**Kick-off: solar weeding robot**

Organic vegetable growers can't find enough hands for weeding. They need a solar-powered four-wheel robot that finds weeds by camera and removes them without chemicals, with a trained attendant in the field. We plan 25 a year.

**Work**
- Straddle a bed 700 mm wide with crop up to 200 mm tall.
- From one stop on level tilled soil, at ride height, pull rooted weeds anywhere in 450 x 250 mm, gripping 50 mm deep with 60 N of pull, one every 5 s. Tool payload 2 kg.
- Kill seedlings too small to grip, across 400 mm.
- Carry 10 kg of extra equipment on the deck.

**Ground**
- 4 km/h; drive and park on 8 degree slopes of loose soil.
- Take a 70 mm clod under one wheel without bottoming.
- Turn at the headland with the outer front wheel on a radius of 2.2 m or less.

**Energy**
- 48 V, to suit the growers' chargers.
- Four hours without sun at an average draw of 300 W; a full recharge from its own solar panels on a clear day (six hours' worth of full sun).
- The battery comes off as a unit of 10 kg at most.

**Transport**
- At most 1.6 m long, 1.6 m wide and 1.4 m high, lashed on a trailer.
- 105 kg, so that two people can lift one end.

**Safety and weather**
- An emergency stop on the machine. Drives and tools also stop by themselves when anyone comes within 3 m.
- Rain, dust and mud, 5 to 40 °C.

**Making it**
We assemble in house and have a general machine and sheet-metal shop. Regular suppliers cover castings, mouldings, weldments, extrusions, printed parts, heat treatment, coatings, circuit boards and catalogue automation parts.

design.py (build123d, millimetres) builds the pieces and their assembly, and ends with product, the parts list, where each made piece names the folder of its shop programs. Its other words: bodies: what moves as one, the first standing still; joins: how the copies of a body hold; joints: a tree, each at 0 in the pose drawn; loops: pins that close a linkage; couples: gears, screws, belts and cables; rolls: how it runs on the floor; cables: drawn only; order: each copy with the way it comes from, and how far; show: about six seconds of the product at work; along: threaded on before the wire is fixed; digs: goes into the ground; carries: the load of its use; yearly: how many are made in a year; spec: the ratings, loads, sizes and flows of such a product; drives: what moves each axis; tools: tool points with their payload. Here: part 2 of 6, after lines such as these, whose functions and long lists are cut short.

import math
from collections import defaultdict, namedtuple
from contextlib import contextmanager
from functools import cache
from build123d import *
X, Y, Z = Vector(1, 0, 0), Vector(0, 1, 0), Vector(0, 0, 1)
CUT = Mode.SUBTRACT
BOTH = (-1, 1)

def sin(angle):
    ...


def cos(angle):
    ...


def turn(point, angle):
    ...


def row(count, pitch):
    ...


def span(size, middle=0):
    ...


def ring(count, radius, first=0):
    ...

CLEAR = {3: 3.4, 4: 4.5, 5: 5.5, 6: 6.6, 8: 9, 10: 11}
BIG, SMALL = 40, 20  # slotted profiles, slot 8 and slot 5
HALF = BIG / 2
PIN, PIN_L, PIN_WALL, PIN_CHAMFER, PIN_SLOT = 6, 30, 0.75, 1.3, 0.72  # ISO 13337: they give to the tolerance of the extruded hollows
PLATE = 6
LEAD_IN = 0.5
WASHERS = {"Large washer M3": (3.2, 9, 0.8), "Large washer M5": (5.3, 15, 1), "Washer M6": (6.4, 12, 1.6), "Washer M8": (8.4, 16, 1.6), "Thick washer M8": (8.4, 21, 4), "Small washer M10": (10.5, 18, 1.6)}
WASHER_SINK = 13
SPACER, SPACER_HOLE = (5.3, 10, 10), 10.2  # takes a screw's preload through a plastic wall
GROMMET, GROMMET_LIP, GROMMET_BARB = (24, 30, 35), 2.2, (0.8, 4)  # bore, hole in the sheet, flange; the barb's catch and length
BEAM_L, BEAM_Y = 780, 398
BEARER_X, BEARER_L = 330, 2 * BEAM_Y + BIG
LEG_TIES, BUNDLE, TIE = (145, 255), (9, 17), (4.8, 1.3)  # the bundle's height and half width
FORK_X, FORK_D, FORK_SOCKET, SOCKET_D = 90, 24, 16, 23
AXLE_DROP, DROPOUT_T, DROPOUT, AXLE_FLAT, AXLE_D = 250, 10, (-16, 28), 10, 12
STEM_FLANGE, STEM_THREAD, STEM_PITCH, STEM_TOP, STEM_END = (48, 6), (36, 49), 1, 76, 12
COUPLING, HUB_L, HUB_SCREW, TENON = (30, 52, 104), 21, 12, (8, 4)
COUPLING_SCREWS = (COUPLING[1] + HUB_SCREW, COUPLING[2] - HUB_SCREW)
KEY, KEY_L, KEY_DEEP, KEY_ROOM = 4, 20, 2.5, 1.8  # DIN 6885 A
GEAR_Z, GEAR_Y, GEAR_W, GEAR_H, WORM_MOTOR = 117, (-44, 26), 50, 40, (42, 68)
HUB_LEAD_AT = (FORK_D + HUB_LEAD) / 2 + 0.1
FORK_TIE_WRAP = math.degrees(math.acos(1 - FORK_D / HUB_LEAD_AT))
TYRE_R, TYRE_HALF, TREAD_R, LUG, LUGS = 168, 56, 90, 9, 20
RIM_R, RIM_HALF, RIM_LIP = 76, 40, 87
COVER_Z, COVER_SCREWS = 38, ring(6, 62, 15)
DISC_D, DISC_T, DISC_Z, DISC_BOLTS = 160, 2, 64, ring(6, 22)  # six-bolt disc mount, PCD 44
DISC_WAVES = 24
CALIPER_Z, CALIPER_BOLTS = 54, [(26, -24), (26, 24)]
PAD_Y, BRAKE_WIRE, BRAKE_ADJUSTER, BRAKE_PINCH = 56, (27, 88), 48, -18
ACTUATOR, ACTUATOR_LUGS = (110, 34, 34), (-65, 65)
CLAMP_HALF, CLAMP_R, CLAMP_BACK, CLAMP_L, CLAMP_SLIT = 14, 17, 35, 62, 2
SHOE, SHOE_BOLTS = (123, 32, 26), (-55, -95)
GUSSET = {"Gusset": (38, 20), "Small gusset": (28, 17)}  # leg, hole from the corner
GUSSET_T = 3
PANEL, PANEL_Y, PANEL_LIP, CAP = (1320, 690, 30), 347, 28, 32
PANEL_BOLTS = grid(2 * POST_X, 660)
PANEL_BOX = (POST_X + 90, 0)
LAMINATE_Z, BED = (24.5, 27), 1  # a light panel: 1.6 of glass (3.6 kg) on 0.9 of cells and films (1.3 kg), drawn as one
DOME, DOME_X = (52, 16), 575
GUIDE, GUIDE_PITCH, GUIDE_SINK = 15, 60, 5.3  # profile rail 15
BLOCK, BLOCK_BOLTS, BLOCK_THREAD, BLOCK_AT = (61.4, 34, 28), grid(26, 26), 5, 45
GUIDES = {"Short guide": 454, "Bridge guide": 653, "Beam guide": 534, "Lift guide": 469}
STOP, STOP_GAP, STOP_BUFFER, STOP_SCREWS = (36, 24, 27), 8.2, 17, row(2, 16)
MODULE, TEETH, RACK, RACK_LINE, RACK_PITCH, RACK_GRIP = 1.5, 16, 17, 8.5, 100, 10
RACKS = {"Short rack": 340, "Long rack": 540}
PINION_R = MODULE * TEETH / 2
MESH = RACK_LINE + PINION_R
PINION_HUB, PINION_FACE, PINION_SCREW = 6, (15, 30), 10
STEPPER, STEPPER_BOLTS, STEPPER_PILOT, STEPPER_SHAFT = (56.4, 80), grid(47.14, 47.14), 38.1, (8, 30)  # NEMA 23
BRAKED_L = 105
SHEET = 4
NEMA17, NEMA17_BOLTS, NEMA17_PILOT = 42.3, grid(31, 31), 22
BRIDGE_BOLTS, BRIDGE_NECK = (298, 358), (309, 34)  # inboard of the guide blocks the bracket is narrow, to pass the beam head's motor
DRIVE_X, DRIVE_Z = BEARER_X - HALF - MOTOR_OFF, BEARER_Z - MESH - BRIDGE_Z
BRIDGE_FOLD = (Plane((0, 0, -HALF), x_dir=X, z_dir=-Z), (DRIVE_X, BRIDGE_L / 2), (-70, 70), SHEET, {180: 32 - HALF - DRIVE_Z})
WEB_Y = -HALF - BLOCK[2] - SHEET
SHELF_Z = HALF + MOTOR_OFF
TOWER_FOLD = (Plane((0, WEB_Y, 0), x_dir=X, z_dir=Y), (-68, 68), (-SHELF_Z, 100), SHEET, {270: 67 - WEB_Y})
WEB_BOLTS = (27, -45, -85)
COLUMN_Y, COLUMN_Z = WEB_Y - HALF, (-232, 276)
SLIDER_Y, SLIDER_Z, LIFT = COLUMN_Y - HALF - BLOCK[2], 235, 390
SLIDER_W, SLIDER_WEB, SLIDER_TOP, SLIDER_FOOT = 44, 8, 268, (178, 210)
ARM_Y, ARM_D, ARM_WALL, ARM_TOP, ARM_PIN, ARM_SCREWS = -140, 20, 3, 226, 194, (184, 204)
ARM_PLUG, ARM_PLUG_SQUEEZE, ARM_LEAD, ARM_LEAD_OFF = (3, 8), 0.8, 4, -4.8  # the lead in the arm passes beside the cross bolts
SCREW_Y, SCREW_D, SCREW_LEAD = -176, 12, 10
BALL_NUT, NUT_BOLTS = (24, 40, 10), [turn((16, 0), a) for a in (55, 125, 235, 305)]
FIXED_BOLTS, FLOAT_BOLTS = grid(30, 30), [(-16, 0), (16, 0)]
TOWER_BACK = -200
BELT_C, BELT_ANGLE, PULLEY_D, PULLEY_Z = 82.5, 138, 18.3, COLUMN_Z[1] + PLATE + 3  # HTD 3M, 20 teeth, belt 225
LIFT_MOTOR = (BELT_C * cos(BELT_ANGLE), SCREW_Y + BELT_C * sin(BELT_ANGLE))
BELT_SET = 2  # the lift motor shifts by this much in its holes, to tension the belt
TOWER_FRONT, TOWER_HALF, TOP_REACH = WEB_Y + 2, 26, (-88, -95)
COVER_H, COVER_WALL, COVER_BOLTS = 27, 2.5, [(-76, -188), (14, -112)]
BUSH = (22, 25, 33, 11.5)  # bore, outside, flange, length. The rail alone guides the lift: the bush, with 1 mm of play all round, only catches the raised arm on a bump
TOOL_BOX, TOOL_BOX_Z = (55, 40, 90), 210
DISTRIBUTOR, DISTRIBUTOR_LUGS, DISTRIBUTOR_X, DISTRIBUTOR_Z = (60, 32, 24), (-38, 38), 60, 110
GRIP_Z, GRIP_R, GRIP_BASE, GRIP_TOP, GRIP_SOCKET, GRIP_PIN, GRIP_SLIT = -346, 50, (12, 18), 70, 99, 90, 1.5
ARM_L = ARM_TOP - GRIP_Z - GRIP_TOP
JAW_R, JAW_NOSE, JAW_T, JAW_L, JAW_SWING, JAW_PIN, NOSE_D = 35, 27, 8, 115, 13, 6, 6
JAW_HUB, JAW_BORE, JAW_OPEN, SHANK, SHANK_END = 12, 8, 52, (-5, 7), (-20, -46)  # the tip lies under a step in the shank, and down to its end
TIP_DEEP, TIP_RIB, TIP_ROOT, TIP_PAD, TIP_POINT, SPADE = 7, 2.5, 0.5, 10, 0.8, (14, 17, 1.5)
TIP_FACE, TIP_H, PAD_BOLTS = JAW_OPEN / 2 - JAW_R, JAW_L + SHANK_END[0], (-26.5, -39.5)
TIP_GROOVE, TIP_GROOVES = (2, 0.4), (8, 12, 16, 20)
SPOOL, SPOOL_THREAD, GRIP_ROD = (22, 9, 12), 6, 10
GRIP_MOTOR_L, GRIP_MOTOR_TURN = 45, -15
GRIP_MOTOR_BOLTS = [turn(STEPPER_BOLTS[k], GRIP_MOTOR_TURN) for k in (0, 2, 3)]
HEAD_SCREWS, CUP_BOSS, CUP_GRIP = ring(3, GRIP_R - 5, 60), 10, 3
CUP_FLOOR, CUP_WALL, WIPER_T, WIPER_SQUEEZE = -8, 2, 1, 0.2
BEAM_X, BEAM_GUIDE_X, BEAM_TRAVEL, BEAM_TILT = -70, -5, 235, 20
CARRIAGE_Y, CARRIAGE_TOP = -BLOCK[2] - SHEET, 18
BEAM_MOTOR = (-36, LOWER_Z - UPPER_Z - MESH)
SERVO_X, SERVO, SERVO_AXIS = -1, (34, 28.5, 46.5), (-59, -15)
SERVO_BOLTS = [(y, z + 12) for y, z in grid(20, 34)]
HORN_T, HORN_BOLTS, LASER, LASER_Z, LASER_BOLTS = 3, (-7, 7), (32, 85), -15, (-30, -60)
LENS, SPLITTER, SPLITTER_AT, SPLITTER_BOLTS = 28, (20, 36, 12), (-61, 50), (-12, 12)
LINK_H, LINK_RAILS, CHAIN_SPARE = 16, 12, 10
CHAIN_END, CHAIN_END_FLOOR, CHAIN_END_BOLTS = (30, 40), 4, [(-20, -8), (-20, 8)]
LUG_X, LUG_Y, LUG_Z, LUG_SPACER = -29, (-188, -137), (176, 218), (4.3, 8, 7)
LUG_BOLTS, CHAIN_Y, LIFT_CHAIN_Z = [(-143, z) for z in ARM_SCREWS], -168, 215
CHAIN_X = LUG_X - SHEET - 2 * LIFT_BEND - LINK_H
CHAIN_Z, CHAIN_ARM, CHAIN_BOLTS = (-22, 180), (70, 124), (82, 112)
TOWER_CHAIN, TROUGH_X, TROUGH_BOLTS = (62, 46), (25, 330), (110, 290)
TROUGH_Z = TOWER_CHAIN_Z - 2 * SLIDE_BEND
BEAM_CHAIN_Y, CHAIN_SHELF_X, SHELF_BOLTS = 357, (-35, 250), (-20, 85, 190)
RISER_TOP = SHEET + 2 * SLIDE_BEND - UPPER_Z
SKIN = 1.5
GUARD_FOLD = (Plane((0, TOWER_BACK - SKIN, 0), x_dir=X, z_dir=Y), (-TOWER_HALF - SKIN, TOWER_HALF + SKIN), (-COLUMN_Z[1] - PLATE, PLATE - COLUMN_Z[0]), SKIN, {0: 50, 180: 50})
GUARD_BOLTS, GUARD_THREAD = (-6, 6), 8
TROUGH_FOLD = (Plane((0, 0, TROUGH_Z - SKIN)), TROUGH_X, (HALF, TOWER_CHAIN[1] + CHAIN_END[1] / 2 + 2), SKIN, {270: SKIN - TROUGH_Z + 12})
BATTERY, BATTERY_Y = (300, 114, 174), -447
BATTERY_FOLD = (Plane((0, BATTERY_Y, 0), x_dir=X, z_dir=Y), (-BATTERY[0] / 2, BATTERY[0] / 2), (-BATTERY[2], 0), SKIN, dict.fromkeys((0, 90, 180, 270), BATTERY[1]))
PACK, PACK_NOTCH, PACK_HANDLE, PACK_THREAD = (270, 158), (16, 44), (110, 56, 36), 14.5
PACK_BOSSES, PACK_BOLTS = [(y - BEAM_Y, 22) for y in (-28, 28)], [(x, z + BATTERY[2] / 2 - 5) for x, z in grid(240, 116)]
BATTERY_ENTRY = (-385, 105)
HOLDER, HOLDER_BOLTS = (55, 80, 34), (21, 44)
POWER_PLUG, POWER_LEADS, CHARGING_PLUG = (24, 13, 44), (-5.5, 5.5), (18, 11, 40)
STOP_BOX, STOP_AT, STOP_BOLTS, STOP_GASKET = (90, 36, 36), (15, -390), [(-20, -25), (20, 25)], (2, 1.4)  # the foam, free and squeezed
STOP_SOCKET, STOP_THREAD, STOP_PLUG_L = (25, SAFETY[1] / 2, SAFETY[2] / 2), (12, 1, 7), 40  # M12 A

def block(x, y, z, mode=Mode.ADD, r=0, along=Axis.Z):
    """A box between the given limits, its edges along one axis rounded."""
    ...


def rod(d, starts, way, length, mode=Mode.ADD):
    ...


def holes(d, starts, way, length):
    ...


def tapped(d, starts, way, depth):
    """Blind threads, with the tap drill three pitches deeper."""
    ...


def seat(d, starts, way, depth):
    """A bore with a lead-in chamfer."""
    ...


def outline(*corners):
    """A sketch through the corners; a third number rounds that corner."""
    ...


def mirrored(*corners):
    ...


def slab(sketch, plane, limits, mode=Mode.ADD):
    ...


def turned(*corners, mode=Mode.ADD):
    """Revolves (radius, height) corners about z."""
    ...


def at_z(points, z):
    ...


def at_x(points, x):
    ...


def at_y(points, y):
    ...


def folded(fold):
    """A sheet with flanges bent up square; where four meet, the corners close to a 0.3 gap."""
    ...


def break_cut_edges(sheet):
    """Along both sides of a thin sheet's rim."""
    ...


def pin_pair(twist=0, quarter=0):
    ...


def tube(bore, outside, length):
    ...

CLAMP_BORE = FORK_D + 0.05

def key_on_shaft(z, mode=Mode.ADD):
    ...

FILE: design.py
@cache
def make_steering_motor():
    d, length = WORM_MOTOR
    with BuildPart() as motor:
        rod(d, [(0, GEAR_Y[0], GEAR_Z + GEAR_H / 2 + 2)], -Y, length)
        fillet(motor.edges().filter_by(GeomType.CIRCLE).sort_by(Axis.Y)[0], 4)
    return motor.part


@cache
def make_motor_tie():
    (wide, thick), r = TIE, WORM_MOTOR[0] / 2
    with BuildPart() as tie:
        add(tube(2 * r, 2 * (r + thick), wide))
        block((r + thick / 2, r + 5.6), span(8), span(8, wide / 2))
    return tie.part


@cache
def make_fork_tie():
    """Round a fork leg and the hub's lead, which lies on its -x side."""
    (wide, thick), r = TIE, FORK_D / 2
    with BuildSketch() as inside:
        with BuildLine():
            TangentArc(*[turn((r, 0), k * FORK_TIE_WRAP) for k in BOTH], tangent=turn((0, 1), -FORK_TIE_WRAP))
            ends = [Vector(-HUB_LEAD_AT, 0) + turn((HUB_LEAD_AT - r, 0), k * FORK_TIE_WRAP) for k in BOTH]
            ThreePointArc(ends[0], (r - 2 * HUB_LEAD_AT, 0), ends[1])
            for k, end in zip(BOTH, ends):
                Line(turn((r, 0), k * FORK_TIE_WRAP), end)
        make_face()
    with BuildPart() as tie:
        slab(offset(inside.sketch, thick), Plane.XY, span(wide))
        slab(inside.sketch, Plane.XY, span(wide), CUT)
        block(span(8), (r + thick / 2, r + 5.6), span(8))
    return tie.part


@cache
def make_steering_shaft():
    with BuildPart() as shaft:
        rod(STEM_END, [(0, 0, STEM_TOP + 4)], Z, GEAR_Z + GEAR_H - STEM_TOP - 7.1)
        chamfer(shaft.edges().filter_by(GeomType.CIRCLE), LEAD_IN)
        key_on_shaft(COUPLING_SCREWS[1])
    return shaft.part


@cache
def make_coupling():
    """One hub of an Oldham coupling, which takes up 1 mm and 1 degree between stem and gearbox."""
    with BuildPart() as hub:
        rod(COUPLING[0], [(0, 0, 0)], Z, HUB_L + TENON[1])
        chamfer(hub.edges().filter_by(GeomType.CIRCLE).sort_by(Axis.Z)[0], 1)
        with Locations(Rot(0, 0, 45)):
            for k in BOTH:
                block(span(2 * COUPLING[0]), (k * TENON[0] / 2, k * COUPLING[0]), (HUB_L, HUB_L + TENON[1]), CUT)
        holes(STEM_END + 0.03, [(0, 0, 0)], Z, HUB_L + TENON[1])
        block((0, STEM_END / 2 + KEY_ROOM), span(KEY + 0.03), (0, HUB_L + TENON[1]), CUT)
        holes(5, [(0, 0, HUB_SCREW)], X, COUPLING[0])
    return hub.part


@cache
def make_coupling_disc():
    d, low, high = COUPLING
    half = (high - low) / 2 - HUB_L - 0.1
    with BuildPart() as disc:
        rod(d, [(0, 0, -half)], Z, 2 * half)
        holes(STEM_END + 4.5, [(0, 0, -half)], Z, 2 * half)
        for k in BOTH:
            with Locations(Rot(0, 0, -45 * k)):
                block(span(2 * d), span(TENON[0] + 0.04), (k * half, k * (half - TENON[1])), CUT)
    return disc.part


@cache
def make_home_sensor():
    with BuildPart() as sensor:
        block(span(28), (12, 45), (0, -22), r=3, along=Axis.X)
        block(span(18), (-9, 16), (0, -PLATE), r=3)
        holes(CLEAR[6], [(0, 0, 0)], -Z, PLATE)
    return sensor.part


# ======== Wheels: z is the axle, pointing out


def tread(z, under=0):
    """The tread's radius at z from the tyre's middle."""
    return TYRE_R - TREAD_R + math.sqrt((TREAD_R - under) ** 2 - z * z)


@cache
def tyre_section(under):
    """The casing, and with under = 0 the envelope of its lugs."""
    side, wall = TYRE_HALF - under / 4, 5
    with BuildSketch() as section:
        with BuildLine():
            ThreePointArc((tread(side - 6, under), 6 - side), (TYRE_R - under, 0), (tread(side - 6, under), side - 6))
            for k in BOTH:
                Spline((tread(side - 6, under), k * (side - 6)), (128, k * side), (104, k * (side - 5)), (RIM_LIP + 1, k * RIM_HALF))
                Line((RIM_LIP + 1, k * RIM_HALF), (RIM_R, k * RIM_HALF))
            Line((RIM_R, -RIM_HALF), (RIM_R, RIM_HALF))
        make_face()
        if under:
            with Locations(((RIM_R + TYRE_R - under) / 2, 0)):
                RectangleRounded(TYRE_R - under - RIM_R - 2 * wall, 2 * RIM_HALF + 4, 34, mode=CUT)
    return section.sketch


@cache
def lug_pair():
    """One pitch of the tread: three staggered knobs on each side, the last one over the shoulder."""
    with BuildPart() as lugs:
        for k in BOTH:
            for z0, z1, first, wide in ((1, 18, 0, 6), (20, 36, 0.5, 7), (39, TYRE_HALF, 0, 8)):
                with Locations(Rot(0, 0, (first + (k < 0) / 2) * 360 / LUGS - wide / 2)):
                    corners = [(tread(z), k * z) for z in (z0, (z0 + z1) / 2, z1)]
                    corners += [(136, k * z1), (138, k * (z1 - 6))] if z1 == TYRE_HALF else [(tread(z1, LUG + 2), k * z1)]
                    add(Solid.revolve((Plane.XZ * outline(*corners, (tread(z0, LUG + 2), k * z0))).face(), wide, Axis.Z))
    return lugs.part


@cache
def make_tyre():
    with BuildPart() as tyre:
        revolve(Plane.XZ * tyre_section(LUG), Axis.Z)
        with PolarLocations(0, LUGS):
            add(lug_pair())
    return tyre.part


@cache
def make_hub_shell():
    side = [(26, COVER_Z + 4), (52, COVER_Z + 3), (56, COVER_Z), (68, COVER_Z), (69, 28), (RIM_R - 3, 28), (RIM_R - 3, RIM_HALF + 3), (RIM_LIP, RIM_HALF + 4), (RIM_LIP, RIM_HALF), (RIM_R, RIM_HALF)]
    room = [(8.6, 42), (17.55, 42), (17.55, 32), (66, 32)]
    with BuildPart() as shell:
        turned((8.6, DISC_Z), (28, DISC_Z), (28, DISC_Z - 10), (21, DISC_Z - 13), (21, COVER_Z + 8), *side, *[(r, -z) for r, z in side[::-1]], (22, -COVER_Z - 12), (8.6, -COVER_Z - 12),
               *[(r, -z) for r, z in room], *room[::-1])
        holes(5, at_z(DISC_BOLTS, DISC_Z), -Z, 9.5)
        for k in BOTH:
            rod(7, at_z(COVER_SCREWS, k * COVER_Z), k * Z, 2.5)  # heads of the side covers' screws
    return shell.part


AXLE_SHOULDER, AXLE_END = FORK_X - DROPOUT_T / 2, FORK_X + 25


@cache
def make_hub_stator():
    with BuildPart() as stator:
        rod(AXLE_D, [(0, 0, -AXLE_END)], Z, 2 * AXLE_END)
        for k in BOTH:
            block(span(20), (k * AXLE_FLAT / 2, k * 10), span(2 * AXLE_END), CUT)
        rod(17, [(0, 0, -AXLE_SHOULDER)], Z, 2 * AXLE_SHOULDER)
        for k in BOTH:
            rod(35, [(0, 0, k * 32)], k * Z, 9.9)  # sealed bearings 6003
        rod(84, [(0, 0, -28)], Z, 34)  # stator yoke and its 18 wound teeth
        with PolarLocations(50, 18):
            Box(24, 10, 44, align=(Align.CENTER, Align.CENTER, Align.CENTER))
        rod(44, at_z(ring(3, 34), 8), Z, 20)  # planets, drawn without teeth and as part of the stator
        rod(40, [(0, 0, 6)], Z, 4)
        holes(7.5, [(0, 0, -AXLE_END)], Z, AXLE_END - 28)  # the cable's way
    return stator.part


@cache
def make_brake_disc():
    r = DISC_D / 2
    with BuildPart() as disc:
        rod(DISC_D, [(0, 0, 0)], Z, DISC_T)
        holes(34, [(0, 0, 0)], Z, DISC_T)
        holes(5.3, at_z(DISC_BOLTS, 0), Z, DISC_T)
        for a in range(0, 360, 60):
            slab(outline((*turn((30, 0), a + 12), 2), *[turn((r - 15, 0), a + b) for b in (42, 55, 68, 81, 94)], (*turn((30, 0), a + 56), 2)), Plane.XY, (0, DISC_T), CUT)
        with BuildSketch():
            with PolarLocations(r - 7.5, DISC_WAVES):
                SlotOverall(14, 5, rotation=70)
            with PolarLocations(r + 10, DISC_WAVES, 180 / DISC_WAVES):
                Circle(12)
        extrude(amount=DISC_T, mode=CUT)
    return disc.part


CALIPER_OUT = FORK_X - CLAMP_HALF - DISC_Z - DISC_T / 2


@cache
def make_caliper():
    """x counts from the disc's middle. A Bowden wire pulls the lever, whose ball ramp presses the pads with ten times its force; lever and pads are drawn as one with the body."""
    x, y = BRAKE_WIRE
    with BuildPart() as caliper:
        slab(outline((19, -32, 6), (42, -32, 6), (86, -14, 5), (86, 14, 5), (42, 32, 6), (19, 32, 6)), Plane.YZ, (2, CALIPER_OUT))
        rod(36, [(-7.5, PAD_Y - 2, 0)], X, 12)
        block((-7.5, 4), (60, 86), span(24), r=3, along=Axis.X)
        block(span(DISC_T + 0.6), (0, 75), span(80), CUT)
        rod(30, [(CALIPER_OUT, PAD_Y, 0)], X, x - CALIPER_OUT - 6)  # ball ramp
        slab(outline((PAD_Y - 12, 12, 9), (PAD_Y - 12, -16, 9), (y + 6, BRAKE_PINCH - 7, 4), (y + 6, BRAKE_PINCH + 5, 4), (PAD_Y + 12, 12, 9)), Plane.YZ, (x - 6, x - 2))  # lever
        rod(9, [(x - 2, y, BRAKE_PINCH)], X, 7)  # pinch screw
        slab(outline((PAD_Y - 4, 16), (PAD_Y + 8, 12), (y + 6, BRAKE_ADJUSTER - 22, 3), (y + 6, BRAKE_ADJUSTER - 12, 3), (y - 8, BRAKE_ADJUSTER - 12, 3)), Plane.YZ, (CALIPER_OUT - 2, x - 8))
        block((x - 9, x + 5), span(10, y), (BRAKE_ADJUSTER - 20, BRAKE_ADJUSTER - 12), r=2)
        rod(8, [(x, y, BRAKE_ADJUSTER)], -Z, 12)  # adjuster
        holes(2.5, [(x, y, BRAKE_ADJUSTER)], -Z, 20)
        holes(6, at_x(CALIPER_BOLTS, CALIPER_OUT), -X, CALIPER_OUT - 2)
    return caliper.part


@cache
def make_right_caliper():
    with BuildPart() as caliper:
        add(make_caliper())
        mirror(about=Plane.XY, mode=Mode.REPLACE)
    return caliper.part


@cache
def make_brake_actuator():
    return lugged_case(ACTUATOR, ACTUATOR_LUGS, r=10, along=Axis.X)


def clamp_outline():
    return outline(*mirrored((CLAMP_R, -CLAMP_R, 3), (CLAMP_R, 8, 3), (CLAMP_HALF, CLAMP_R, 11), (CLAMP_HALF, CLAMP_BACK, 2)))


@cache
def make_caliper_clamp():
    """The caliper's two screws draw the slit shut."""
    with BuildPart() as clamp:
        slab(clamp_outline(), Plane.XY, span(CLAMP_L))
        seat(CLAMP_BORE, [(0, 0, CLAMP_L / 2)], -Z, CLAMP_L)
        block(span(CLAMP_SLIT), (0, CLAMP_BACK), span(CLAMP_L), CUT)
        holes(CLEAR[6], at_x(CALIPER_BOLTS, CLAMP_HALF), -X, 2 * CLAMP_HALF)
    return clamp.part


# ======== Roof


SHOE_FLOOR = SPACER[2]


@cache
def make_post_shoe():
    length, wide, high = SHOE
    with BuildPart() as shoe:
        block((13 - length, 13), span(wide), (0, high), r=3)
        holes(CLEAR[6], [(x, 0, 0) for x in SHOE_BOLTS], Z, PLATE)
        holes(WASHER_SINK, [(x, 0, PLATE) for x in SHOE_BOLTS], Z, high)
        holes(SPACER_HOLE, [(0, 0, 0)], Z, high)
        holes(WASHERS["Large washer M5"][1] + 1, [(0, 0, 0)], Z, high - SHOE_FLOOR)
        block((SHOE_BOLTS[0] + 10, -11), span(wide - 8), (0, high / 2), CUT, r=3)  # pockets
        block((SHOE_BOLTS[1] + 10, SHOE_BOLTS[0] - 10), span(wide - 8), (0, high - 4), CUT, r=3)
        holes(6, [(-SMALL / 2 - GUSSET["Gusset"][1], 0, high)], -Z, 10)
    return shoe.part


@cache
def make_gusset(name):
    leg, hole = GUSSET[name]
    with BuildPart() as gusset:
        slab(outline((0, 0), (leg, 0), (leg, GUSSET_T), (GUSSET_T, leg), (0, leg)), Plane.XZ, span(SMALL))
        block((GUSSET_T, leg), span(SMALL - 5), (GUSSET_T, leg), CUT)
        for a in range(GUSSET_T + 6, leg - 4, 6):  # ribbed flanks
            for k in BOTH:
                slab(outline((GUSSET_T, a), (a, GUSSET_T), (a + 3, GUSSET_T), (GUSSET_T, a + 3)), Plane.XZ, span(0.8, k * (SMALL / 2 - 0.4)), CUT)
        holes(CLEAR[5], [(hole, 0, 0)], Z, GUSSET_T)
        holes(CLEAR[5], [(0, 0, hole)], X, GUSSET_T)
    return gusset.part


@cache
def make_panel_frame():
    length, wide, high = PANEL
    with BuildPart() as frame:
        block(span(length - 2), span(wide - 2), (0, high - 0.5))
        block(span(length - 2 * PANEL_LIP), span(wide - 2 * PANEL_LIP), (0, 2), CUT)
        block(span(length - 6), span(wide - 6), (2, LAMINATE_Z[0] - BED - 1.5), CUT)
        block(span(length - 6), span(wide - 6), (LAMINATE_Z[0] - BED, LAMINATE_Z[1] + BED), CUT)
        block(span(length - 22), span(wide - 22), (2, high), CUT)
        rod(9, at_z(PANEL_BOLTS, 2), Z, 11)  # rivet nuts
        holes(5, at_z(PANEL_BOLTS, 0), Z, 13)
    return frame.part


@cache
def make_panel_laminate():
    with BuildPart() as laminate:
        block(span(PANEL[0] - 9), span(PANEL[1] - 9), LAMINATE_Z)
    return laminate.part


@cache
def make_panel_seal():
    """The soft bed round the laminate's edge."""
    bed = (LAMINATE_Z[0] - BED, LAMINATE_Z[1] + BED)
    with BuildPart() as seal:
        block(span(PANEL[0] - 6), span(PANEL[1] - 6), bed)
        block(span(PANEL[0] - 22), span(PANEL[1] - 22), bed, CUT)
        add(make_panel_laminate(), mode=CUT)
    return seal.part


@cache
def make_panel_cap():
    """The panel's corner is at the origin."""
    high = PANEL[2]
    with BuildPart() as cap:
        block((0, -CAP), (0, -CAP), (0, high), r=2)
        block((-1, -CAP), (-1, -CAP), (0, high - 0.5), CUT)
        block((-11, -CAP), (-11, -CAP), (0, high), CUT)
    return cap.part


@cache
def make_panel_box():
    with BuildPart() as box:
        block(span(90, PANEL_BOX[0]), span(100, PANEL_BOX[1]), (4, LAMINATE_Z[0]), r=6)
    return box.part


@cache
def make_satellite_aerial():
    d, high = DOME
    with BuildPart() as dome:
        turned((0, 0), (d / 2, 0), (d / 2 - 2, high, 10), (0, high))
    return dome.part


# ======== Guides, racks and motors


def guide_holes(name):
    return row(int((GUIDES[name] - 12) // GUIDE_PITCH) + 1, GUIDE_PITCH)


def guide_section(play=0):
    w, waist = GUIDE / 2 + play, 5.5 + play
    return outline(*mirrored((w, -play), (w, 6.8), (waist, 8.7), (waist, 10.2), (w, 12), (w, GUIDE + play)))


@cache
def make_guide(name):
    with BuildPart() as rail:
        slab(guide_section(), Plane.YZ, span(GUIDES[name]))
        with Locations(*[(x, 0, GUIDE) for x in guide_holes(name)]):
            CounterBoreHole(CLEAR[4] / 2, 3.75, GUIDE_SINK)
    return rail.part


@cache
def make_guide_block():
    length, wide, high = BLOCK
    with BuildPart() as carriage:
        block(span(39.4), span(wide), (4.3, high))
        block(span(length), span(wide - 1), (4.3, high - 1.2))
        slab(guide_section(0.08), Plane.YZ, span(length), CUT)
        holes(4, at_z(BLOCK_BOLTS, high), -Z, BLOCK_THREAD)
    return carriage.part


@cache
def make_rail_stop():
    with BuildPart() as stop:
        block(span(STOP[0]), span(STOP[1]), (0, STOP[2]), r=2)
        with Locations(*[(x, 0, STOP[2]) for x in STOP_SCREWS]):
            CounterBoreHole(CLEAR[6] / 2, WASHER_SINK / 2, STOP[2] - PLATE)
    return stop.part


def rack_holes(name):
    return row(int((RACKS[name] - 40) // RACK_PITCH) + 1, RACK_PITCH)


@cache
def make_rack(name):
    """Along x, seated on z = 0, the teeth toward y with a gap at x = 0."""
    length, pitch, slope = RACKS[name], math.pi * MODULE, sin(20) / cos(20)
    root, tip, half = RACK_LINE - 1.25 * MODULE, RACK_LINE + 0.9 * MODULE, pitch / 4 - 0.08
    flank = [(-half - 1.25 * MODULE * slope, root), (-half + 0.9 * MODULE * slope, tip)]
    teeth = [(x + a, b) for x in row(2 * int(length / 2 / pitch), pitch) for a, b in [*flank, *[(-a, b) for a, b in flank[::-1]]]]
    with BuildPart() as rack:
        slab(outline((length / 2, root), (length / 2, -7), (-length / 2, -7), (-length / 2, root), *teeth), Plane.XY, (0, RACK))
        with Locations(*[(x, 0, RACK) for x in rack_holes(name)]):
            CounterBoreHole(CLEAR[5] / 2, 4.6, RACK - RACK_GRIP)
    return rack.part


@cache
def make_pinion():
    """Heights count from the motor's face; a tooth and the set screw point along x."""
    base, involute = PINION_R * cos(20), lambda a: math.tan(a) - a
    half = lambda r: math.degrees((math.pi * MODULE / 4 - 0.08) / PINION_R + involute(math.radians(20)) - involute(math.acos(min(base / r, 1))))
    radii = (PINION_R - 1.25 * MODULE, base, PINION_R, PINION_R + MODULE / 2, PINION_R + MODULE)
    tooth = [(r, -half(r)) for r in radii] + [(r, half(r)) for r in radii[::-1]]
    with BuildPart() as pinion:
        slab(outline(*[turn((r, 0), a + 360 * k / TEETH) for k in range(TEETH) for r, a in tooth]), Plane.XY, PINION_FACE)
        rod(19, [(0, 0, PINION_HUB)], Z, PINION_FACE[0] - PINION_HUB)
        holes(STEPPER_SHAFT[0] + 0.02, [(0, 0, 0)], Z, PINION_FACE[1])
        holes(4, [(0, 0, PINION_SCREW)], X, 10)
    return pinion.part


def motor_case(side, length, pilot, bolts, screw, shaft):
    """A square motor behind z = 0, with its centring boss and tapped flange."""
    with BuildPart() as case:
        block(span(side), span(side), (0, -length))
        chamfer(case.edges().filter_by(Axis.Z), side / 11)
        rod(pilot, [(0, 0, 0)], Z, 1.6)
        holes(shaft + 0.1, [(0, 0, 2)], -Z, length)
        holes(side * 0.55 + 0.6, [(0, 0, -8)], -Z, length * 0.5 + 0.2)
        holes(screw, at_z(bolts, 0), -Z, 8)
    return case.part


def motor_rotor(side, length, shaft, out):
    with BuildPart() as rotor:
        rod(shaft, [(0, 0, out)], -Z, out + length - 2.1)
        chamfer(rotor.edges().filter_by(GeomType.CIRCLE), LEAD_IN)
        rod(side * 0.55, [(0, 0, -8.1)], -Z, length * 0.5)
        block((shaft / 2 - 0.5, shaft), span(shaft), (5, out), CUT)
    return rotor.part


@cache
def make_axis_motor():
    return motor_case(*STEPPER, STEPPER_PILOT, STEPPER_BOLTS, 4, STEPPER_SHAFT[0])


@cache
def make_axis_rotor():
    return motor_rotor(*STEPPER, *STEPPER_SHAFT)


@cache
def make_braked_motor():
    return motor_case(STEPPER[0], BRAKED_L, STEPPER_PILOT, STEPPER_BOLTS, 4, STEPPER_SHAFT[0])


@cache
def make_braked_rotor():
    return motor_rotor(STEPPER[0], BRAKED_L, *STEPPER_SHAFT)


LIFT_MOTOR_L, LIFT_SHAFT = 100, 27


@cache
def make_lift_motor():
    return motor_case(NEMA17, LIFT_MOTOR_L, NEMA17_PILOT, NEMA17_BOLTS, 3, 8)


@cache
def make_lift_rotor():
    return motor_rotor(NEMA17, LIFT_MOTOR_L, 8, LIFT_SHAFT)


def stepper_seat(plane, thick):
    holes(STEPPER_PILOT + 0.3, [plane.origin], plane.z_dir, thick)
    holes(CLEAR[4], [plane.from_local_coords(p) for p in STEPPER_BOLTS], plane.z_dir, thick)


# ======== Bridge and tower


BRIDGE_BLOCKS = [(BEARER_X + x, k * BLOCK_AT + y) for k in BOTH for x, y in BLOCK_BOLTS]
TOWER_BLOCKS = [(k * BLOCK_AT + x, z) for k in BOTH for x, z in BLOCK_BOLTS]
COLUMN_PINS = [(x, COLUMN_Y + y) for x, y in pin_pair()]
TOWER_CHAIN_BOLTS = [(TOWER_CHAIN[0] + x, TOWER_CHAIN[1] + y) for x, y in CHAIN_END_BOLTS]


@cache
def make_bridge_bracket():
    with BuildPart() as bracket:
        add(folded(BRIDGE_FOLD))
        holes(CLEAR[4], at_z(BRIDGE_BLOCKS, -HALF), -Z, SHEET)
        holes(CLEAR[6], [(x, 0, -HALF) for x in BRIDGE_BOLTS], -Z, SHEET)
        stepper_seat(Plane((DRIVE_X, 0, DRIVE_Z), x_dir=Y, z_dir=X), SHEET)
        for k in BOTH:
            block((DRIVE_X - 20, BRIDGE_NECK[0]), (k * BRIDGE_NECK[1], k * 90), (0, -200), CUT, r=6)
    return bracket.part


@cache
def make_tower_carriage():
    with BuildPart() as carriage:
        add(folded(TOWER_FOLD))
        for k in BOTH:
            block((k * (HALF + 2), k * 90), span(20, WEB_Y), (1 - HALF, -120), CUT, r=3, along=Axis.Y)
        holes(CLEAR[4], at_y(TOWER_BLOCKS, WEB_Y), Y, SHEET)
        holes(CLEAR[6], [(0, WEB_Y, z) for z in WEB_BOLTS], Y, SHEET)
        stepper_seat(Plane((0, MESH, SHELF_Z), x_dir=X, z_dir=-Z), SHEET)
        holes(CLEAR[3], at_z(TOWER_CHAIN_BOLTS, SHELF_Z), -Z, SHEET)
    return carriage.part


def on_screw(points):
    return [(x, SCREW_Y + y) for x, y in points]


LIFT_BOLTS = [(LIFT_MOTOR[0] + x, LIFT_MOTOR[1] + y) for x, y in NEMA17_BOLTS]


@cache
def top_outline():
    x, y = TOP_REACH
    return outline((TOWER_HALF, TOWER_FRONT, 8), (-TOWER_HALF, TOWER_FRONT, 8), (x, y, 8), (x, TOWER_BACK, 8), (TOWER_HALF, TOWER_BACK, 8))


GUARD_HOLES = [(x, TOWER_BACK, PLATE / 2) for x in GUARD_BOLTS]


@cache
def make_tower_top():
    with BuildPart() as plate:
        slab(top_outline(), Plane.XY, (0, PLATE))
        tapped(3, GUARD_HOLES, Y, GUARD_THREAD)
        holes(CLEAR[8], [(0, COLUMN_Y, 0)], Z, PLATE)
        holes(PIN, at_z(COLUMN_PINS, 0), Z, PLATE)
        holes(14, [(0, SCREW_Y, 0)], Z, PLATE)
        holes(CLEAR[4], at_z(on_screw(FIXED_BOLTS), 0), Z, PLATE)
        holes(NEMA17_PILOT + BELT_SET, at_z([LIFT_MOTOR], 0), Z, PLATE)
        holes(3 + BELT_SET, at_z(LIFT_BOLTS, 0), Z, PLATE)
        holes(4, at_z(COVER_BOLTS, 0), Z, PLATE)
    return plate.part


@cache
def make_tower_foot():
    with BuildPart() as plate:
        block(span(2 * TOWER_HALF), (TOWER_BACK, TOWER_FRONT), (0, PLATE), r=8)
        tapped(3, GUARD_HOLES, Y, GUARD_THREAD)
        holes(CLEAR[8], [(0, COLUMN_Y, 0)], Z, PLATE)
        holes(PIN, at_z(COLUMN_PINS, 0), Z, PLATE)
        holes(BUSH[1], [(0, ARM_Y, 0)], Z, PLATE)
        holes(CLEAR[4], at_z(on_screw(FLOAT_BOLTS), 0), Z, PLATE)
    return plate.part


@cache
def make_belt_cover():
    room = offset(top_outline(), -COVER_WALL)
    with BuildPart() as cover:
        slab(top_outline(), Plane.XY, (0, COVER_H))
        chamfer(cover.edges().group_by(Axis.Z)[-1], 2)
        slab(room, Plane.XY, (0, COVER_H - 3), CUT)
        rod(14, at_z(COVER_BOLTS, 0), Z, COVER_H - 1)
        holes(CLEAR[4], at_z(COVER_BOLTS, 0), Z, COVER_H)
        holes(8.5, at_z(COVER_BOLTS, PLATE), Z, COVER_H)
    return cover.part


GUARD_SCREWS = [(x, z) for x in GUARD_BOLTS for z in (COLUMN_Z[0] - PLATE / 2, COLUMN_Z[1] + PLATE / 2)]

@cache
def make_screw_guard(brushed=True):
    with BuildPart() as guard:
        add(folded(GUARD_FOLD))
        for k in BOTH:
            for z, way in zip(COLUMN_Z, BOTH):
                block((k * (TOWER_HALF - 3 * SKIN), k * BIG), span(2 * BIG + 30, TOWER_BACK), (z - way, z + way * BIG), CUT)
        holes(CLEAR[3], at_y(GUARD_SCREWS, TOWER_BACK), -Y, SKIN)
        if brushed:
            break_cut_edges(guard)
    return guard.part


def slider_outline():
    low, high = SLIDER_FOOT
    return outline((SLIDER_Y, low), (SLIDER_Y, SLIDER_TOP), (SLIDER_Y - SLIDER_WEB, SLIDER_TOP), (SLIDER_Y - SLIDER_WEB, high), (TOWER_BACK + 2, high), (TOWER_BACK + 2, low))


SLIDER_BOLTS, NUT_THREAD, LUG_THREAD, ARM_BORE = [(x, SLIDER_Z + z) for x, z in BLOCK_BOLTS], 10, 8.5, ARM_D + 0.15


@cache
def make_slider():
    low, high = SLIDER_FOOT
    with BuildPart() as slider:
        slab(slider_outline(), Plane.YZ, span(SLIDER_W))
        holes(CLEAR[4], at_y(SLIDER_BOLTS, SLIDER_Y), -Y, SLIDER_WEB)
        seat(ARM_BORE, [(0, ARM_Y, low)], Z, high - low)
        holes(BALL_NUT[0] + 0.2, [(0, SCREW_Y, low)], Z, high - low)
        tapped(4, at_z(on_screw(NUT_BOLTS), high), -Z, NUT_THREAD)
        holes(5.1, [(SLIDER_W / 2, ARM_Y, ARM_PIN)], -X, SLIDER_W / 2)
        holes(5, [(-SLIDER_W / 2, ARM_Y, ARM_PIN)], X, SLIDER_W / 2)
        holes(5, [(SLIDER_W / 2, ARM_Y, z) for z in ARM_SCREWS], -X, SLIDER_W / 2)
        tapped(4, at_x(LUG_BOLTS, -SLIDER_W / 2), X, LUG_THREAD)
    return slider.part


ARM_HOLES = (GRIP_PIN - GRIP_TOP, ARM_L - ARM_TOP + ARM_PIN)


@cache
def make_tool_arm():
    with BuildPart() as arm:
        add(tube(ARM_D - 2 * ARM_WALL, ARM_D, ARM_L))
        holes(5.1, [(ARM_D / 2, 0, z) for z in ARM_HOLES], -X, ARM_D)
    return arm.part


@cache
def make_arm_bush():
    bore, outside, flange, length = BUSH
    with BuildPart() as bush:
        turned((bore / 2, 1.5), (flange / 2, 1.5), (flange / 2, 0), (outside / 2, 0), (outside / 2, 1.5 - length), (bore / 2, 1.5 - length))
    return bush.part


@cache
def make_arm_plug():
    """Shuts the arm's upper end round the gripper's lead."""
    (head, deep), lead, bore = ARM_PLUG, ARM_LEAD / 2, ARM_D / 2 - ARM_WALL + ARM_PLUG_SQUEEZE
    with BuildPart() as plug:
        turned((lead, head), (ARM_D / 2, head, 1.5), (ARM_D / 2, 0), (bore, 0), (bore, 2.5 - deep), (bore - 1.2, -deep), (lead, -deep))
    return plug.part


FIXED_H, FLOAT_H = 24, 12


@cache
def make_ball_screw():
    """Its shoulder runs in the fixed bearing under the tower's top plate."""
    top, bottom, r = COLUMN_Z[1], COLUMN_Z[0], SCREW_D / 2
    with BuildPart() as screw:
        turned((0, bottom + 2), (3.5, bottom + 2), (4, bottom + 2.5), (4, bottom + FLOAT_H + 1), (r, bottom + FLOAT_H + 1), (r, top - FIXED_H), (5, top - FIXED_H), (5, top - 16), (11, top - 16), (11, top - 6),
               (4, top - 6), (4, top + LIFT_SHAFT - 0.5), (3.5, top + LIFT_SHAFT), (0, top + LIFT_SHAFT))
        block((3.5, 8), span(8), (top + 5, top + LIFT_SHAFT), CUT)
    return screw.part


@cache
def make_screw_bearing():
    with BuildPart() as housing:
        block(span(42), span(42), (0, -FIXED_H + 0.1), r=5)
        holes(10.1, [(0, 0, 0)], -Z, FIXED_H)
        holes(22.1, [(0, 0, -5.95)], -Z, 10.1)
        holes(4, at_z(FIXED_BOLTS, 0), -Z, 10)
    return housing.part


@cache
def make_floating_bearing():
    with BuildPart() as housing:
        block(span(44), span(28), (0, FLOAT_H), r=8)
        seat(8.04, [(0, 0, FLOAT_H)], -Z, FLOAT_H)
        holes(4, at_z(FLOAT_BOLTS, 0), Z, 9)
    return housing.part


@cache
def make_ball_nut():
    body, flange, thick = BALL_NUT
    with BuildPart() as nut:
        rod(flange, [(0, 0, 0)], Z, thick)
        block(span(30), span(flange), (0, thick), Mode.INTERSECT)
        rod(body, [(0, 0, 0)], -Z, 30)
        holes(SCREW_D + 0.1, [(0, 0, thick)], -Z, 30 + thick)
        holes(CLEAR[4], at_z(NUT_BOLTS, 0), Z, thick)
    return nut.part


PULLEY_SCREW, PULLEY_FACE = 3.5, (8, 18)


@cache
def make_pulley():
    r, (low, high) = PULLEY_D / 2, PULLEY_FACE
    with BuildPart() as pulley:  # teeth left smooth
        turned((4.01, 0), (9.5, 0), (9.5, low - 1), (11.5, low - 1), (11.5, low), (r, low), (r, high), (11.5, high), (11.5, high + 1), (4.01, high + 1))
        holes(4, [(0, 0, PULLEY_SCREW)], X, 10)
    return pulley.part


@cache
def make_belt():
    with BuildPart() as belt:
        with BuildSketch(Plane.XY.offset(PULLEY_FACE[0] + 0.5)):
            with Locations((BELT_C / 2, 0)):
                SlotCenterToCenter(BELT_C, PULLEY_D + 3)
                SlotCenterToCenter(BELT_C, PULLEY_D + 0.02, mode=CUT)
        extrude(amount=9)
    return belt.part


def lift_chain_bolts(z):
    return [(CHAIN_Y + y, z + x) for x, y in CHAIN_END_BOLTS]


@cache
def make_chain_guide():
    """An arm on the column that carries the fixed run of the lift's energy chain."""
    back, wide = CHAIN_X - SHEET, CHAIN_END[1] + 2
    with BuildPart() as guide:
        block((-HALF, -HALF - PLATE), span(BIG - 4, COLUMN_Y), CHAIN_ARM, r=2, along=Axis.X)
        slab(outline((-HALF - 2, COLUMN_Y - 18), (-HALF - 2, COLUMN_Y - 10), (back, COLUMN_Y - 10, 6), (back, CHAIN_Y), (CHAIN_X, CHAIN_Y), (CHAIN_X, COLUMN_Y - 18, 6)), Plane.XY, CHAIN_ARM)
        block((back, CHAIN_X + LINK_H), span(wide + 6, CHAIN_Y), CHAIN_Z)
        block((CHAIN_X, CHAIN_X + LINK_H), span(wide, CHAIN_Y), CHAIN_Z, CUT)
        holes(CLEAR[6], [(-HALF, COLUMN_Y, z) for z in CHAIN_BOLTS], -X, PLATE)
        holes(CLEAR[3], at_x(lift_chain_bolts(LIFT_CHAIN_Z - LIFT / 2), CHAIN_X), -X, SHEET)
    return guide.part


@cache
def make_chain_lug():
    """Reaches from the slider round the screw guard to the lift's chain."""
    with BuildPart() as lug:
        block((LUG_X - SHEET, LUG_X), LUG_Y, LUG_Z, r=4, along=Axis.X)
        holes(CLEAR[4], at_x(LUG_BOLTS, LUG_X), -X, SHEET)
        holes(3, at_x(lift_chain_bolts(LIFT_CHAIN_Z), LUG_X), -X, SHEET)
    return lug.part


@cache
def make_chain_trough(brushed=True):
    with BuildPart() as trough:
        add(folded(TROUGH_FOLD))
        holes(CLEAR[5], [(x, HALF, 0) for x in TROUGH_BOLTS], Y, SKIN)
        holes(CLEAR[3], at_z(TOWER_CHAIN_BOLTS, TROUGH_Z), -Z, SKIN)
        if brushed:
            break_cut_edges(trough)
    return trough.part


@cache
def make_chain_shelf():
    """Lies on the front beam by three tabs."""
    y = span(CHAIN_END[1], BEAM_CHAIN_Y)
    with BuildPart() as shelf:
        block(CHAIN_SHELF_X, y, (0, SHEET), r=4)
        for x in SHELF_BOLTS:
            block(span(20, x), (BEAM_CHAIN_Y, BEAM_Y + 10), (0, SHEET), r=4)
        for x in row(3, 76):
            block(span(66, x + 125), span(12, BEAM_CHAIN_Y), (0, SHEET), CUT, r=5)
        holes(CLEAR[5], [(x, BEAM_Y, 0) for x in SHELF_BOLTS], Z, SHEET)
        holes(3, [(x, BEAM_CHAIN_Y + y, 0) for x, y in CHAIN_END_BOLTS], Z, SHEET)
    return shelf.part


@cache
def make_chain_end():
    """Its floor lies on z = 0, and the chain leaves along x."""
    length, wide = CHAIN_END
    with BuildPart() as end:
        block((-length, 0), span(wide), (0, LINK_H))
        block((-length, 0), span(wide - 12), (CHAIN_END_FLOOR, LINK_H), CUT)
        holes(CLEAR[3], at_z(CHAIN_END_BOLTS, 0), Z, CHAIN_END_FLOOR)
    return end.part


def lugged_case(size, lugs, r=4, along=Axis.Z, screw=6):
    """A case on z = 0 with two lugs on its x axis."""
    with BuildPart() as case:
        block(span(size[0]), span(size[1]), (0, size[2]), r=r, along=along)
        block((lugs[0] - 8, lugs[1] + 8), span(20), (0, PLATE), r=4)
        holes(CLEAR[screw], [(x, 0, 0) for x in lugs], Z, PLATE)
    return case.part


TOOL_LUGS = span(TOOL_BOX[2] + 20)


@cache
def make_tool_driver():
    return lugged_case(TOOL_BOX[::-1], TOOL_LUGS)


@cache
def make_distributor():
    with BuildPart() as box:
        add(lugged_case(DISTRIBUTOR, DISTRIBUTOR_LUGS))
        rod(12, [(x, 0, DISTRIBUTOR[2]) for x in span(16, -12)], Z, 5)  # the fuses' caps
    return box.part


# ======== Gripper


@cache
def make_gripper_head():
    """The cross bolt draws its slit socket shut on the arm. Its rim and the lead's hole are set in sealant, which is not drawn"""
    bore = ARM_D / 2 + 0.05
    with BuildPart() as head:
        turned((GRIP_R - 2.5, GRIP_BASE[1]), (GRIP_R, GRIP_BASE[1]), (GRIP_R, GRIP_TOP + 2, 6), (16, GRIP_TOP + 2, 3), (16, GRIP_SOCKET), (bore + LEAD_IN, GRIP_SOCKET), (bore, GRIP_SOCKET - 1),
               (bore, GRIP_TOP), (0, GRIP_TOP), (0, GRIP_TOP - 2), (GRIP_R - 2.5, GRIP_TOP - 2, 3))
        holes(ARM_LEAD + 0.2, [(0, ARM_LEAD_OFF, GRIP_TOP)], -Z, 2)
        rod(8, at_z(HEAD_SCREWS, GRIP_BASE[1]), Z, GRIP_TOP - GRIP_BASE[1] - 2)
        holes(2.3, at_z(HEAD_SCREWS, GRIP_BASE[1]), Z, 12)
        block(span(GRIP_SLIT), span(GRIP_R), (GRIP_TOP + 6, GRIP_SOCKET), CUT)
        for k in BOTH:
            holes(11, [(k * 14, 0, GRIP_PIN)], k * X, 5)
        holes(5.3, [(16, 0, GRIP_PIN)], -X, 32)
    return head.part


CLEVIS_W, CLEVIS_LOW = 25, 6.5


@cache
def make_gripper_base():
    low, high = GRIP_BASE
    with BuildPart() as base:
        rod(2 * GRIP_R, [(0, 0, low)], Z, high - low)
        with PolarLocations(JAW_R, 3):
            block(span(16), span(CLEVIS_W), (-CLEVIS_LOW, low + 4), r=3, along=Axis.Y)
            block(span(16), span(JAW_T + 0.4), (-CLEVIS_LOW, low - 1), CUT)
            holes(JAW_PIN, [(0, CLEVIS_W / 2, 0)], -Y, CLEVIS_W)
        holes(STEPPER_PILOT + 0.3, [(0, 0, low)], Z, high - low)
        holes(CLEAR[4], at_z(GRIP_MOTOR_BOLTS, low), Z, high - low)
        holes(CLEAR[3], at_z(HEAD_SCREWS, low), Z, high - low)
    return base.part


HUB_CHORD = 2 * math.sqrt(JAW_HUB ** 2 - CUP_FLOOR ** 2)


@cache
def make_gripper_cup():
    """Shuts spool and pivots in from below. Only the jaws' round hubs come through its floor."""
    room, under, top = GRIP_R - CUP_WALL, CUP_FLOOR - CUP_WALL, GRIP_BASE[0]
    with BuildPart() as cup:
        turned((0, under), (GRIP_R, under, 2), (GRIP_R, top), (room, top), (room, CUP_FLOOR), (0, CUP_FLOOR))
        rod(CUP_BOSS - 1, at_z(HEAD_SCREWS, CUP_FLOOR), Z, top - CUP_FLOOR)
        holes(CLEAR[3], at_z(HEAD_SCREWS, top), -Z, CUP_GRIP)
        holes(6, at_z(HEAD_SCREWS, under), Z, top - under - CUP_GRIP)
        with PolarLocations(JAW_R, 3):
            block(span(HUB_CHORD + 2), span(JAW_T + 2), (under, CUP_FLOOR), CUT)
    return cup.part


@cache
def make_jaw_wiper():
    """Lies on the cup's floor. Its lips ride on the hubs, which are round about the pivots, so they stay shut through the whole swing."""
    with BuildPart() as wiper:
        with BuildSketch():
            Circle(GRIP_R - CUP_WALL - 0.2)
            with Locations(*HEAD_SCREWS):
                Circle(CUP_BOSS / 2, mode=CUT)
            with PolarLocations(JAW_R, 3):
                Rectangle(HUB_CHORD + 2 * WIPER_SQUEEZE, JAW_T - 2 * WIPER_SQUEEZE, mode=CUT)
        extrude(amount=WIPER_T)
    return wiper.part


@cache
def make_grip_motor():
    with BuildPart() as motor:
        block(span(STEPPER[0]), span(STEPPER[0]), (0, GRIP_MOTOR_L))
        chamfer(motor.edges().filter_by(Axis.Z), 5.2)
        rod(STEPPER_PILOT, [(0, 0, 0)], -Z, 1.6)
        holes(GRIP_ROD + 0.1, [(0, 0, -1.6)], Z, GRIP_MOTOR_L - 2)
        holes(4, at_z(STEPPER_BOLTS, 0), Z, 8)
    return motor.part


@cache
def make_grip_rod():
    with BuildPart() as plunger:
        rod(GRIP_ROD, [(0, 0, SPOOL[2] / 2)], Z, GRIP_MOTOR_L)
        rod(SPOOL_THREAD, [(0, 0, SPOOL[2] / 2)], -Z, SPOOL[2] - 1)
    return plunger.part


SPOOL_GROOVE = NOSE_D + 0.25


@cache
def make_spool():
    r, root, h, g, bore = SPOOL[0] / 2, SPOOL[1] / 2, SPOOL[2] / 2, SPOOL_GROOVE / 2, SPOOL_THREAD / 2
    with BuildPart() as spool:
        turned((bore, -h), (r, -h), (r, -g), (root, -g), (root, g), (r, g), (r, h), (bore, h))
    return spool.part


TIP_SEAT = TIP_FACE + TIP_DEEP
SHANK_HOLES = [(TIP_SEAT, y, 0) for y in PAD_BOLTS]


@cache
def make_jaw():
    """Drawn open, about its pivot: x points away from the gripper's axis."""
    (inner, outer), (step, end) = SHANK, SHANK_END
    with BuildPart() as jaw:
        with BuildSketch(Plane.XY.offset(-JAW_T / 2)):
            Circle(JAW_HUB)
            with Locations((0, outer)):
                Rectangle(2 * JAW_HUB, JAW_HUB, align=(Align.CENTER, Align.MIN), mode=CUT)
            add(outline((0, 5), (-JAW_NOSE, 1.8), (-JAW_NOSE, -1.8), (0, -5)))
            add(outline((outer, 0), (inner, 0), (inner, step), (TIP_SEAT, step), (TIP_SEAT, end), (outer, end, 4)))
            with Locations((-JAW_NOSE, 0)):
                Circle(NOSE_D / 2)
            Circle(JAW_BORE / 2, mode=CUT)
        extrude(amount=JAW_T)
        holes(4, SHANK_HOLES, X, outer - TIP_SEAT)
    return jaw.part


def tip_stem():
    """From the rib up to the pad that is screwed to the jaw."""
    pad = JAW_L + SHANK_END[1]
    return [(TIP_RIB / 2, pad - 6, 8), (TIP_PAD / 2, pad + 2, 4), (TIP_PAD / 2, TIP_H)]


def rib_outline():
    return outline(*mirrored((TIP_POINT / 2, 0), (TIP_RIB / 2, SPADE[1] * (TIP_RIB - TIP_POINT) / (SPADE[0] - TIP_POINT)), *tip_stem()))


def jaw_tip_outline():
    wide, high, _ = SPADE
    return outline(*mirrored((TIP_POINT / 2, 0), (wide / 2, high), (wide / 2, high + 5, 2), (TIP_RIB / 2, high + 11, 4), *tip_stem()))


TIP_HOLES = [(0, JAW_L + y, 0) for y in PAD_BOLTS]


@cache
def make_jaw_tip():
    """A grooved spade on a thin rib, with its point at the origin. Open, it stands upright and goes in edge first; shut, the three spades make a pyramid under the weed's crown."""
    wide, deep = TIP_GROOVE
    with BuildPart() as tip:
        slab(jaw_tip_outline(), Plane.XY, (0, SPADE[2]))
        slab(rib_outline(), Plane.XY, (SPADE[2], TIP_DEEP))
        fillet(tip.edges().filter_by(Axis.Y).filter_by_position(Axis.X, -TIP_RIB, TIP_RIB).filter_by_position(Axis.Z, *span(TIP_ROOT, SPADE[2])), TIP_ROOT)
        for y in TIP_GROOVES:
            block(span(2 * SPADE[0]), span(wide, y), (0, deep), CUT)
        holes(CLEAR[4], TIP_HOLES, Z, TIP_DEEP)
    return tip.part


# ======== Beam head


def on_servo(points):
    return [(SERVO_AXIS[0] + y, SERVO_AXIS[1] + z) for y, z in points]


@cache
def make_beam_carriage():
    x, z = BEAM_MOTOR
    with BuildPart() as carriage:
        slab(outline((-66, z - 31, 5), (SERVO_X, z - 31, 5), (22, -24, 8), (22, CARRIAGE_TOP, 3), (-66, CARRIAGE_TOP, 5)), Plane.XZ.offset(-CARRIAGE_Y), (-SHEET, 0))
        holes(CLEAR[4], at_y(BLOCK_BOLTS, CARRIAGE_Y), Y, SHEET)
        stepper_seat(Plane((x, CARRIAGE_Y, z), x_dir=X, z_dir=Y), SHEET)
    return carriage.part


BEAM_CHAIN = (-BEAM_GUIDE_X, BEAM_CHAIN_Y - BEAM_Y + HALF)


@cache
def make_servo_bracket():
    """Shares the carriage's two right-hand screws; its riser carries the moving end of the energy chain."""
    (x, y), back, wall = BEAM_CHAIN, SERVO_AXIS[0] - 17, (SERVO_X - SHEET, SERVO_X)
    riser = (y - CHAIN_END[1] / 2 - 3, back)
    with BuildPart() as bracket:
        block((wall[0], 20), (CARRIAGE_Y, CARRIAGE_Y - SHEET), span(2 * CARRIAGE_TOP))
        block(wall, (CARRIAGE_Y, back), (-28, CARRIAGE_TOP))
        block(wall, riser, (CARRIAGE_TOP, RISER_TOP))
        block((x - CHAIN_END[0], x), (y + CHAIN_END[1] / 2, back), (RISER_TOP - SHEET, RISER_TOP), r=2)
        slab(outline((wall[0], CARRIAGE_TOP), (wall[0], RISER_TOP), (x - CHAIN_END[0] + 2, RISER_TOP), (x - CHAIN_END[0] + 2, RISER_TOP - SHEET)), Plane.XZ, (-riser[0], SHEET - riser[0]))
        holes(CLEAR[4], at_y(BLOCK_BOLTS[2:], CARRIAGE_Y), -Y, SHEET)
        holes(CLEAR[3], at_x(on_servo(SERVO_BOLTS), SERVO_X), -X, SHEET)
        holes(CLEAR[3], [(SERVO_X, SPLITTER_AT[0], SPLITTER_AT[1] + z) for z in SPLITTER_BOLTS], -X, SHEET)
        holes(CLEAR[3], [(x + a, y + b, RISER_TOP) for a, b in CHAIN_END_BOLTS], -Z, SHEET)
    return bracket.part


@cache
def make_lead_splitter():
    with BuildPart() as splitter:
        block(span(SPLITTER[1]), span(SPLITTER[0]), (0, SPLITTER[2]), r=4)
        holes(CLEAR[3], [(x, 0, 0) for x in SPLITTER_BOLTS], Z, SPLITTER[2])
    return splitter.part


@cache
def make_tilt_servo():
    """The output lies on the x axis; the back is at x = 0."""
    with BuildPart() as case:
        block((0, SERVO[0]), span(SERVO[1]), span(SERVO[2], 12), r=3, along=Axis.X)
        holes(8.1, [(SERVO[0], 0, 0)], -X, 10)
        holes(3, at_x(SERVO_BOLTS, 0), X, 6)
    return case.part


@cache
def make_tilt_horn():
    with BuildPart() as horn:
        rod(21, [(SERVO[0] + 0.1, 0, 0)], X, HORN_T + 1.9)
        rod(8, [(SERVO[0] - 9.9, 0, 0)], X, 10)
        holes(3, [(SERVO[0], y, 0) for y in HORN_BOLTS], X, HORN_T + 2)
    return horn.part


CRADLE_X = SERVO[0] + HORN_T + 2


@cache
def make_beam_cradle():
    with BuildPart() as cradle:
        block((CRADLE_X, CRADLE_X + SHEET), span(LASER[0]), (13, LASER_BOLTS[1] - 10), r=8, along=Axis.X)
        holes(CLEAR[3], [*[(CRADLE_X, y, 0) for y in HORN_BOLTS], *[(CRADLE_X, 0, z) for z in LASER_BOLTS]], X, SHEET)
    return cradle.part


@cache
def make_beam_module():
    side, length = LASER
    x = CRADLE_X + SHEET
    with BuildPart() as module:
        block((x, x + side), span(side), (LASER_Z, LASER_Z - length + 20), r=3)
        rod(LENS + 3, [(x + side / 2, 0, LASER_Z - length + 20)], -Z, 20)  # lens shroud
        holes(LENS, [(x + side / 2, 0, LASER_Z - length)], Z, 14)
        for y in row(5, 5):
            block((x + side - 5, x + side), span(2, y), (LASER_Z, LASER_Z - length + 20), CUT)
        holes(3, [(x, 0, z) for z in LASER_BOLTS], X, 6)
    return module.part


# ======== Battery and control box, where they stand on the deck


STOP_NUTS = [(STOP_AT[0] + x, STOP_AT[1] + y) for x, y in STOP_BOLTS]
CLINCH_HOLE, STANDOFF_HOLE = 5.4, 4.2


@cache
def make_battery_box():
    with BuildPart() as box:
        add(folded(BATTERY_FOLD))
        holes(CLINCH_HOLE, at_z(STOP_NUTS, BATTERY[2]), -Z, SKIN)
        for k in BOTH:
            holes(GROMMET[1], at_x([BATTERY_ENTRY], k * BATTERY[0] / 2), -k * X, SKIN)
            holes(CLEAR[5], at_x(PACK_BOSSES, k * BATTERY[0] / 2), -k * X, SKIN)
    return box.part


@cache
def make_battery_lid():
    with BuildPart() as lid:
        block(span(BATTERY[0]), (0, BATTERY[2]), (0, SKIN), r=3)
        holes(CLEAR[5], at_z(PACK_BOLTS, 0), Z, SKIN)
    return lid.part


BATTERY_FRONT, PACK_REACH = BATTERY_Y + BATTERY[1], BATTERY[0] / 2 - SKIN - 0.1


@cache
def make_battery_pack():
    with BuildPart() as pack:
        block(span(PACK[0]), (BATTERY_Y + 2 * SKIN + 0.5, BATTERY_FRONT), (SKIN, SKIN + PACK[1]), r=5, along=Axis.Y)
        for k in BOTH:  # room for the leads and for fingers, and bosses for the holders' screws
            block((k * (PACK[0] / 2 - PACK_NOTCH[0]), k * BATTERY[0]), (BATTERY_Y, BATTERY_FRONT), span(PACK_NOTCH[1], BATTERY_ENTRY[1]), CUT, r=4, along=Axis.Y)
            rod(16, at_x(PACK_BOSSES, k * PACK[0] / 2), k * X, PACK_REACH - PACK[0] / 2)
            holes(5, at_x(PACK_BOSSES, k * PACK_REACH), -k * X, PACK_THREAD)
        wide, high, deep = PACK_HANDLE
        block(span(wide), (BATTERY_FRONT - deep, BATTERY_FRONT), span(high, PACK[1] / 2), CUT, r=8, along=Axis.Y)
        rod(12, [(-wide / 2, BATTERY_FRONT - 7, PACK[1] / 2)], X, wide)  # pull handle
        holes(5, at_y(PACK_BOLTS, BATTERY_FRONT), -Y, 11)
    return pack.part


HOLDER_SCREWS = [(y + BEAM_Y, z) for y, z in PACK_BOSSES]


@cache
def make_battery_holder():
    """Stands on the rear beam beside the battery, whose side lies at x = 0."""
    (length, wide, high), wall = HOLDER, SPACER[2]
    with BuildPart() as holder:
        block((0, wall), span(wide), (0, high), r=4, along=Axis.X)
        block((0, length), span(BIG - 4), (0, PLATE), r=3)
        for k in BOTH:
            slab(outline((wall, PLATE), (length - 3, PLATE), (wall, high)), Plane.XZ, span(4, k * (HALF - 4)))
        holes(CLEAR[6], [(x, 0, 0) for x in HOLDER_BOLTS], Z, PLATE)
        holes(SPACER_HOLE, at_x(HOLDER_SCREWS, 0), X, wall)
    return holder.part


PLUG_CUP = 10  # from the plug's middle to where its leads are soldered in


def potted_plug(size, leads, lead_d):
    """Both halves as one, without their contacts"""
    wide, thick, length = size
    with BuildPart() as plug:
        block(span(wide), span(thick), span(length), r=3)
        block(span(wide + 1.6), span(thick + 1.6), (-4, 8), r=3.8)
        for k in BOTH:
            holes(lead_d, [(x, 0, k * PLUG_CUP) for x in leads], k * Z, length / 2)
    return plug.part


@cache
def make_power_plug():
    return potted_plug(POWER_PLUG, POWER_LEADS, 7)


@cache
def make_charging_plug():
    return potted_plug(CHARGING_PLUG, [0], 8)


@cache
def make_stop_plug():
    r, deep = STOP_THREAD[0] / 2, STOP_THREAD[2]
    with BuildPart() as plug:  # without its contacts
        turned((0, -deep), (r, -deep), (r, 0), (7.5, 0), (7.5, 8), (6, 8), (6, 10), (7, 11), (7, 26), (5.5, 28), (4, STOP_PLUG_L), (0, STOP_PLUG_L))
    return plug.part


STOP_WALL = 3
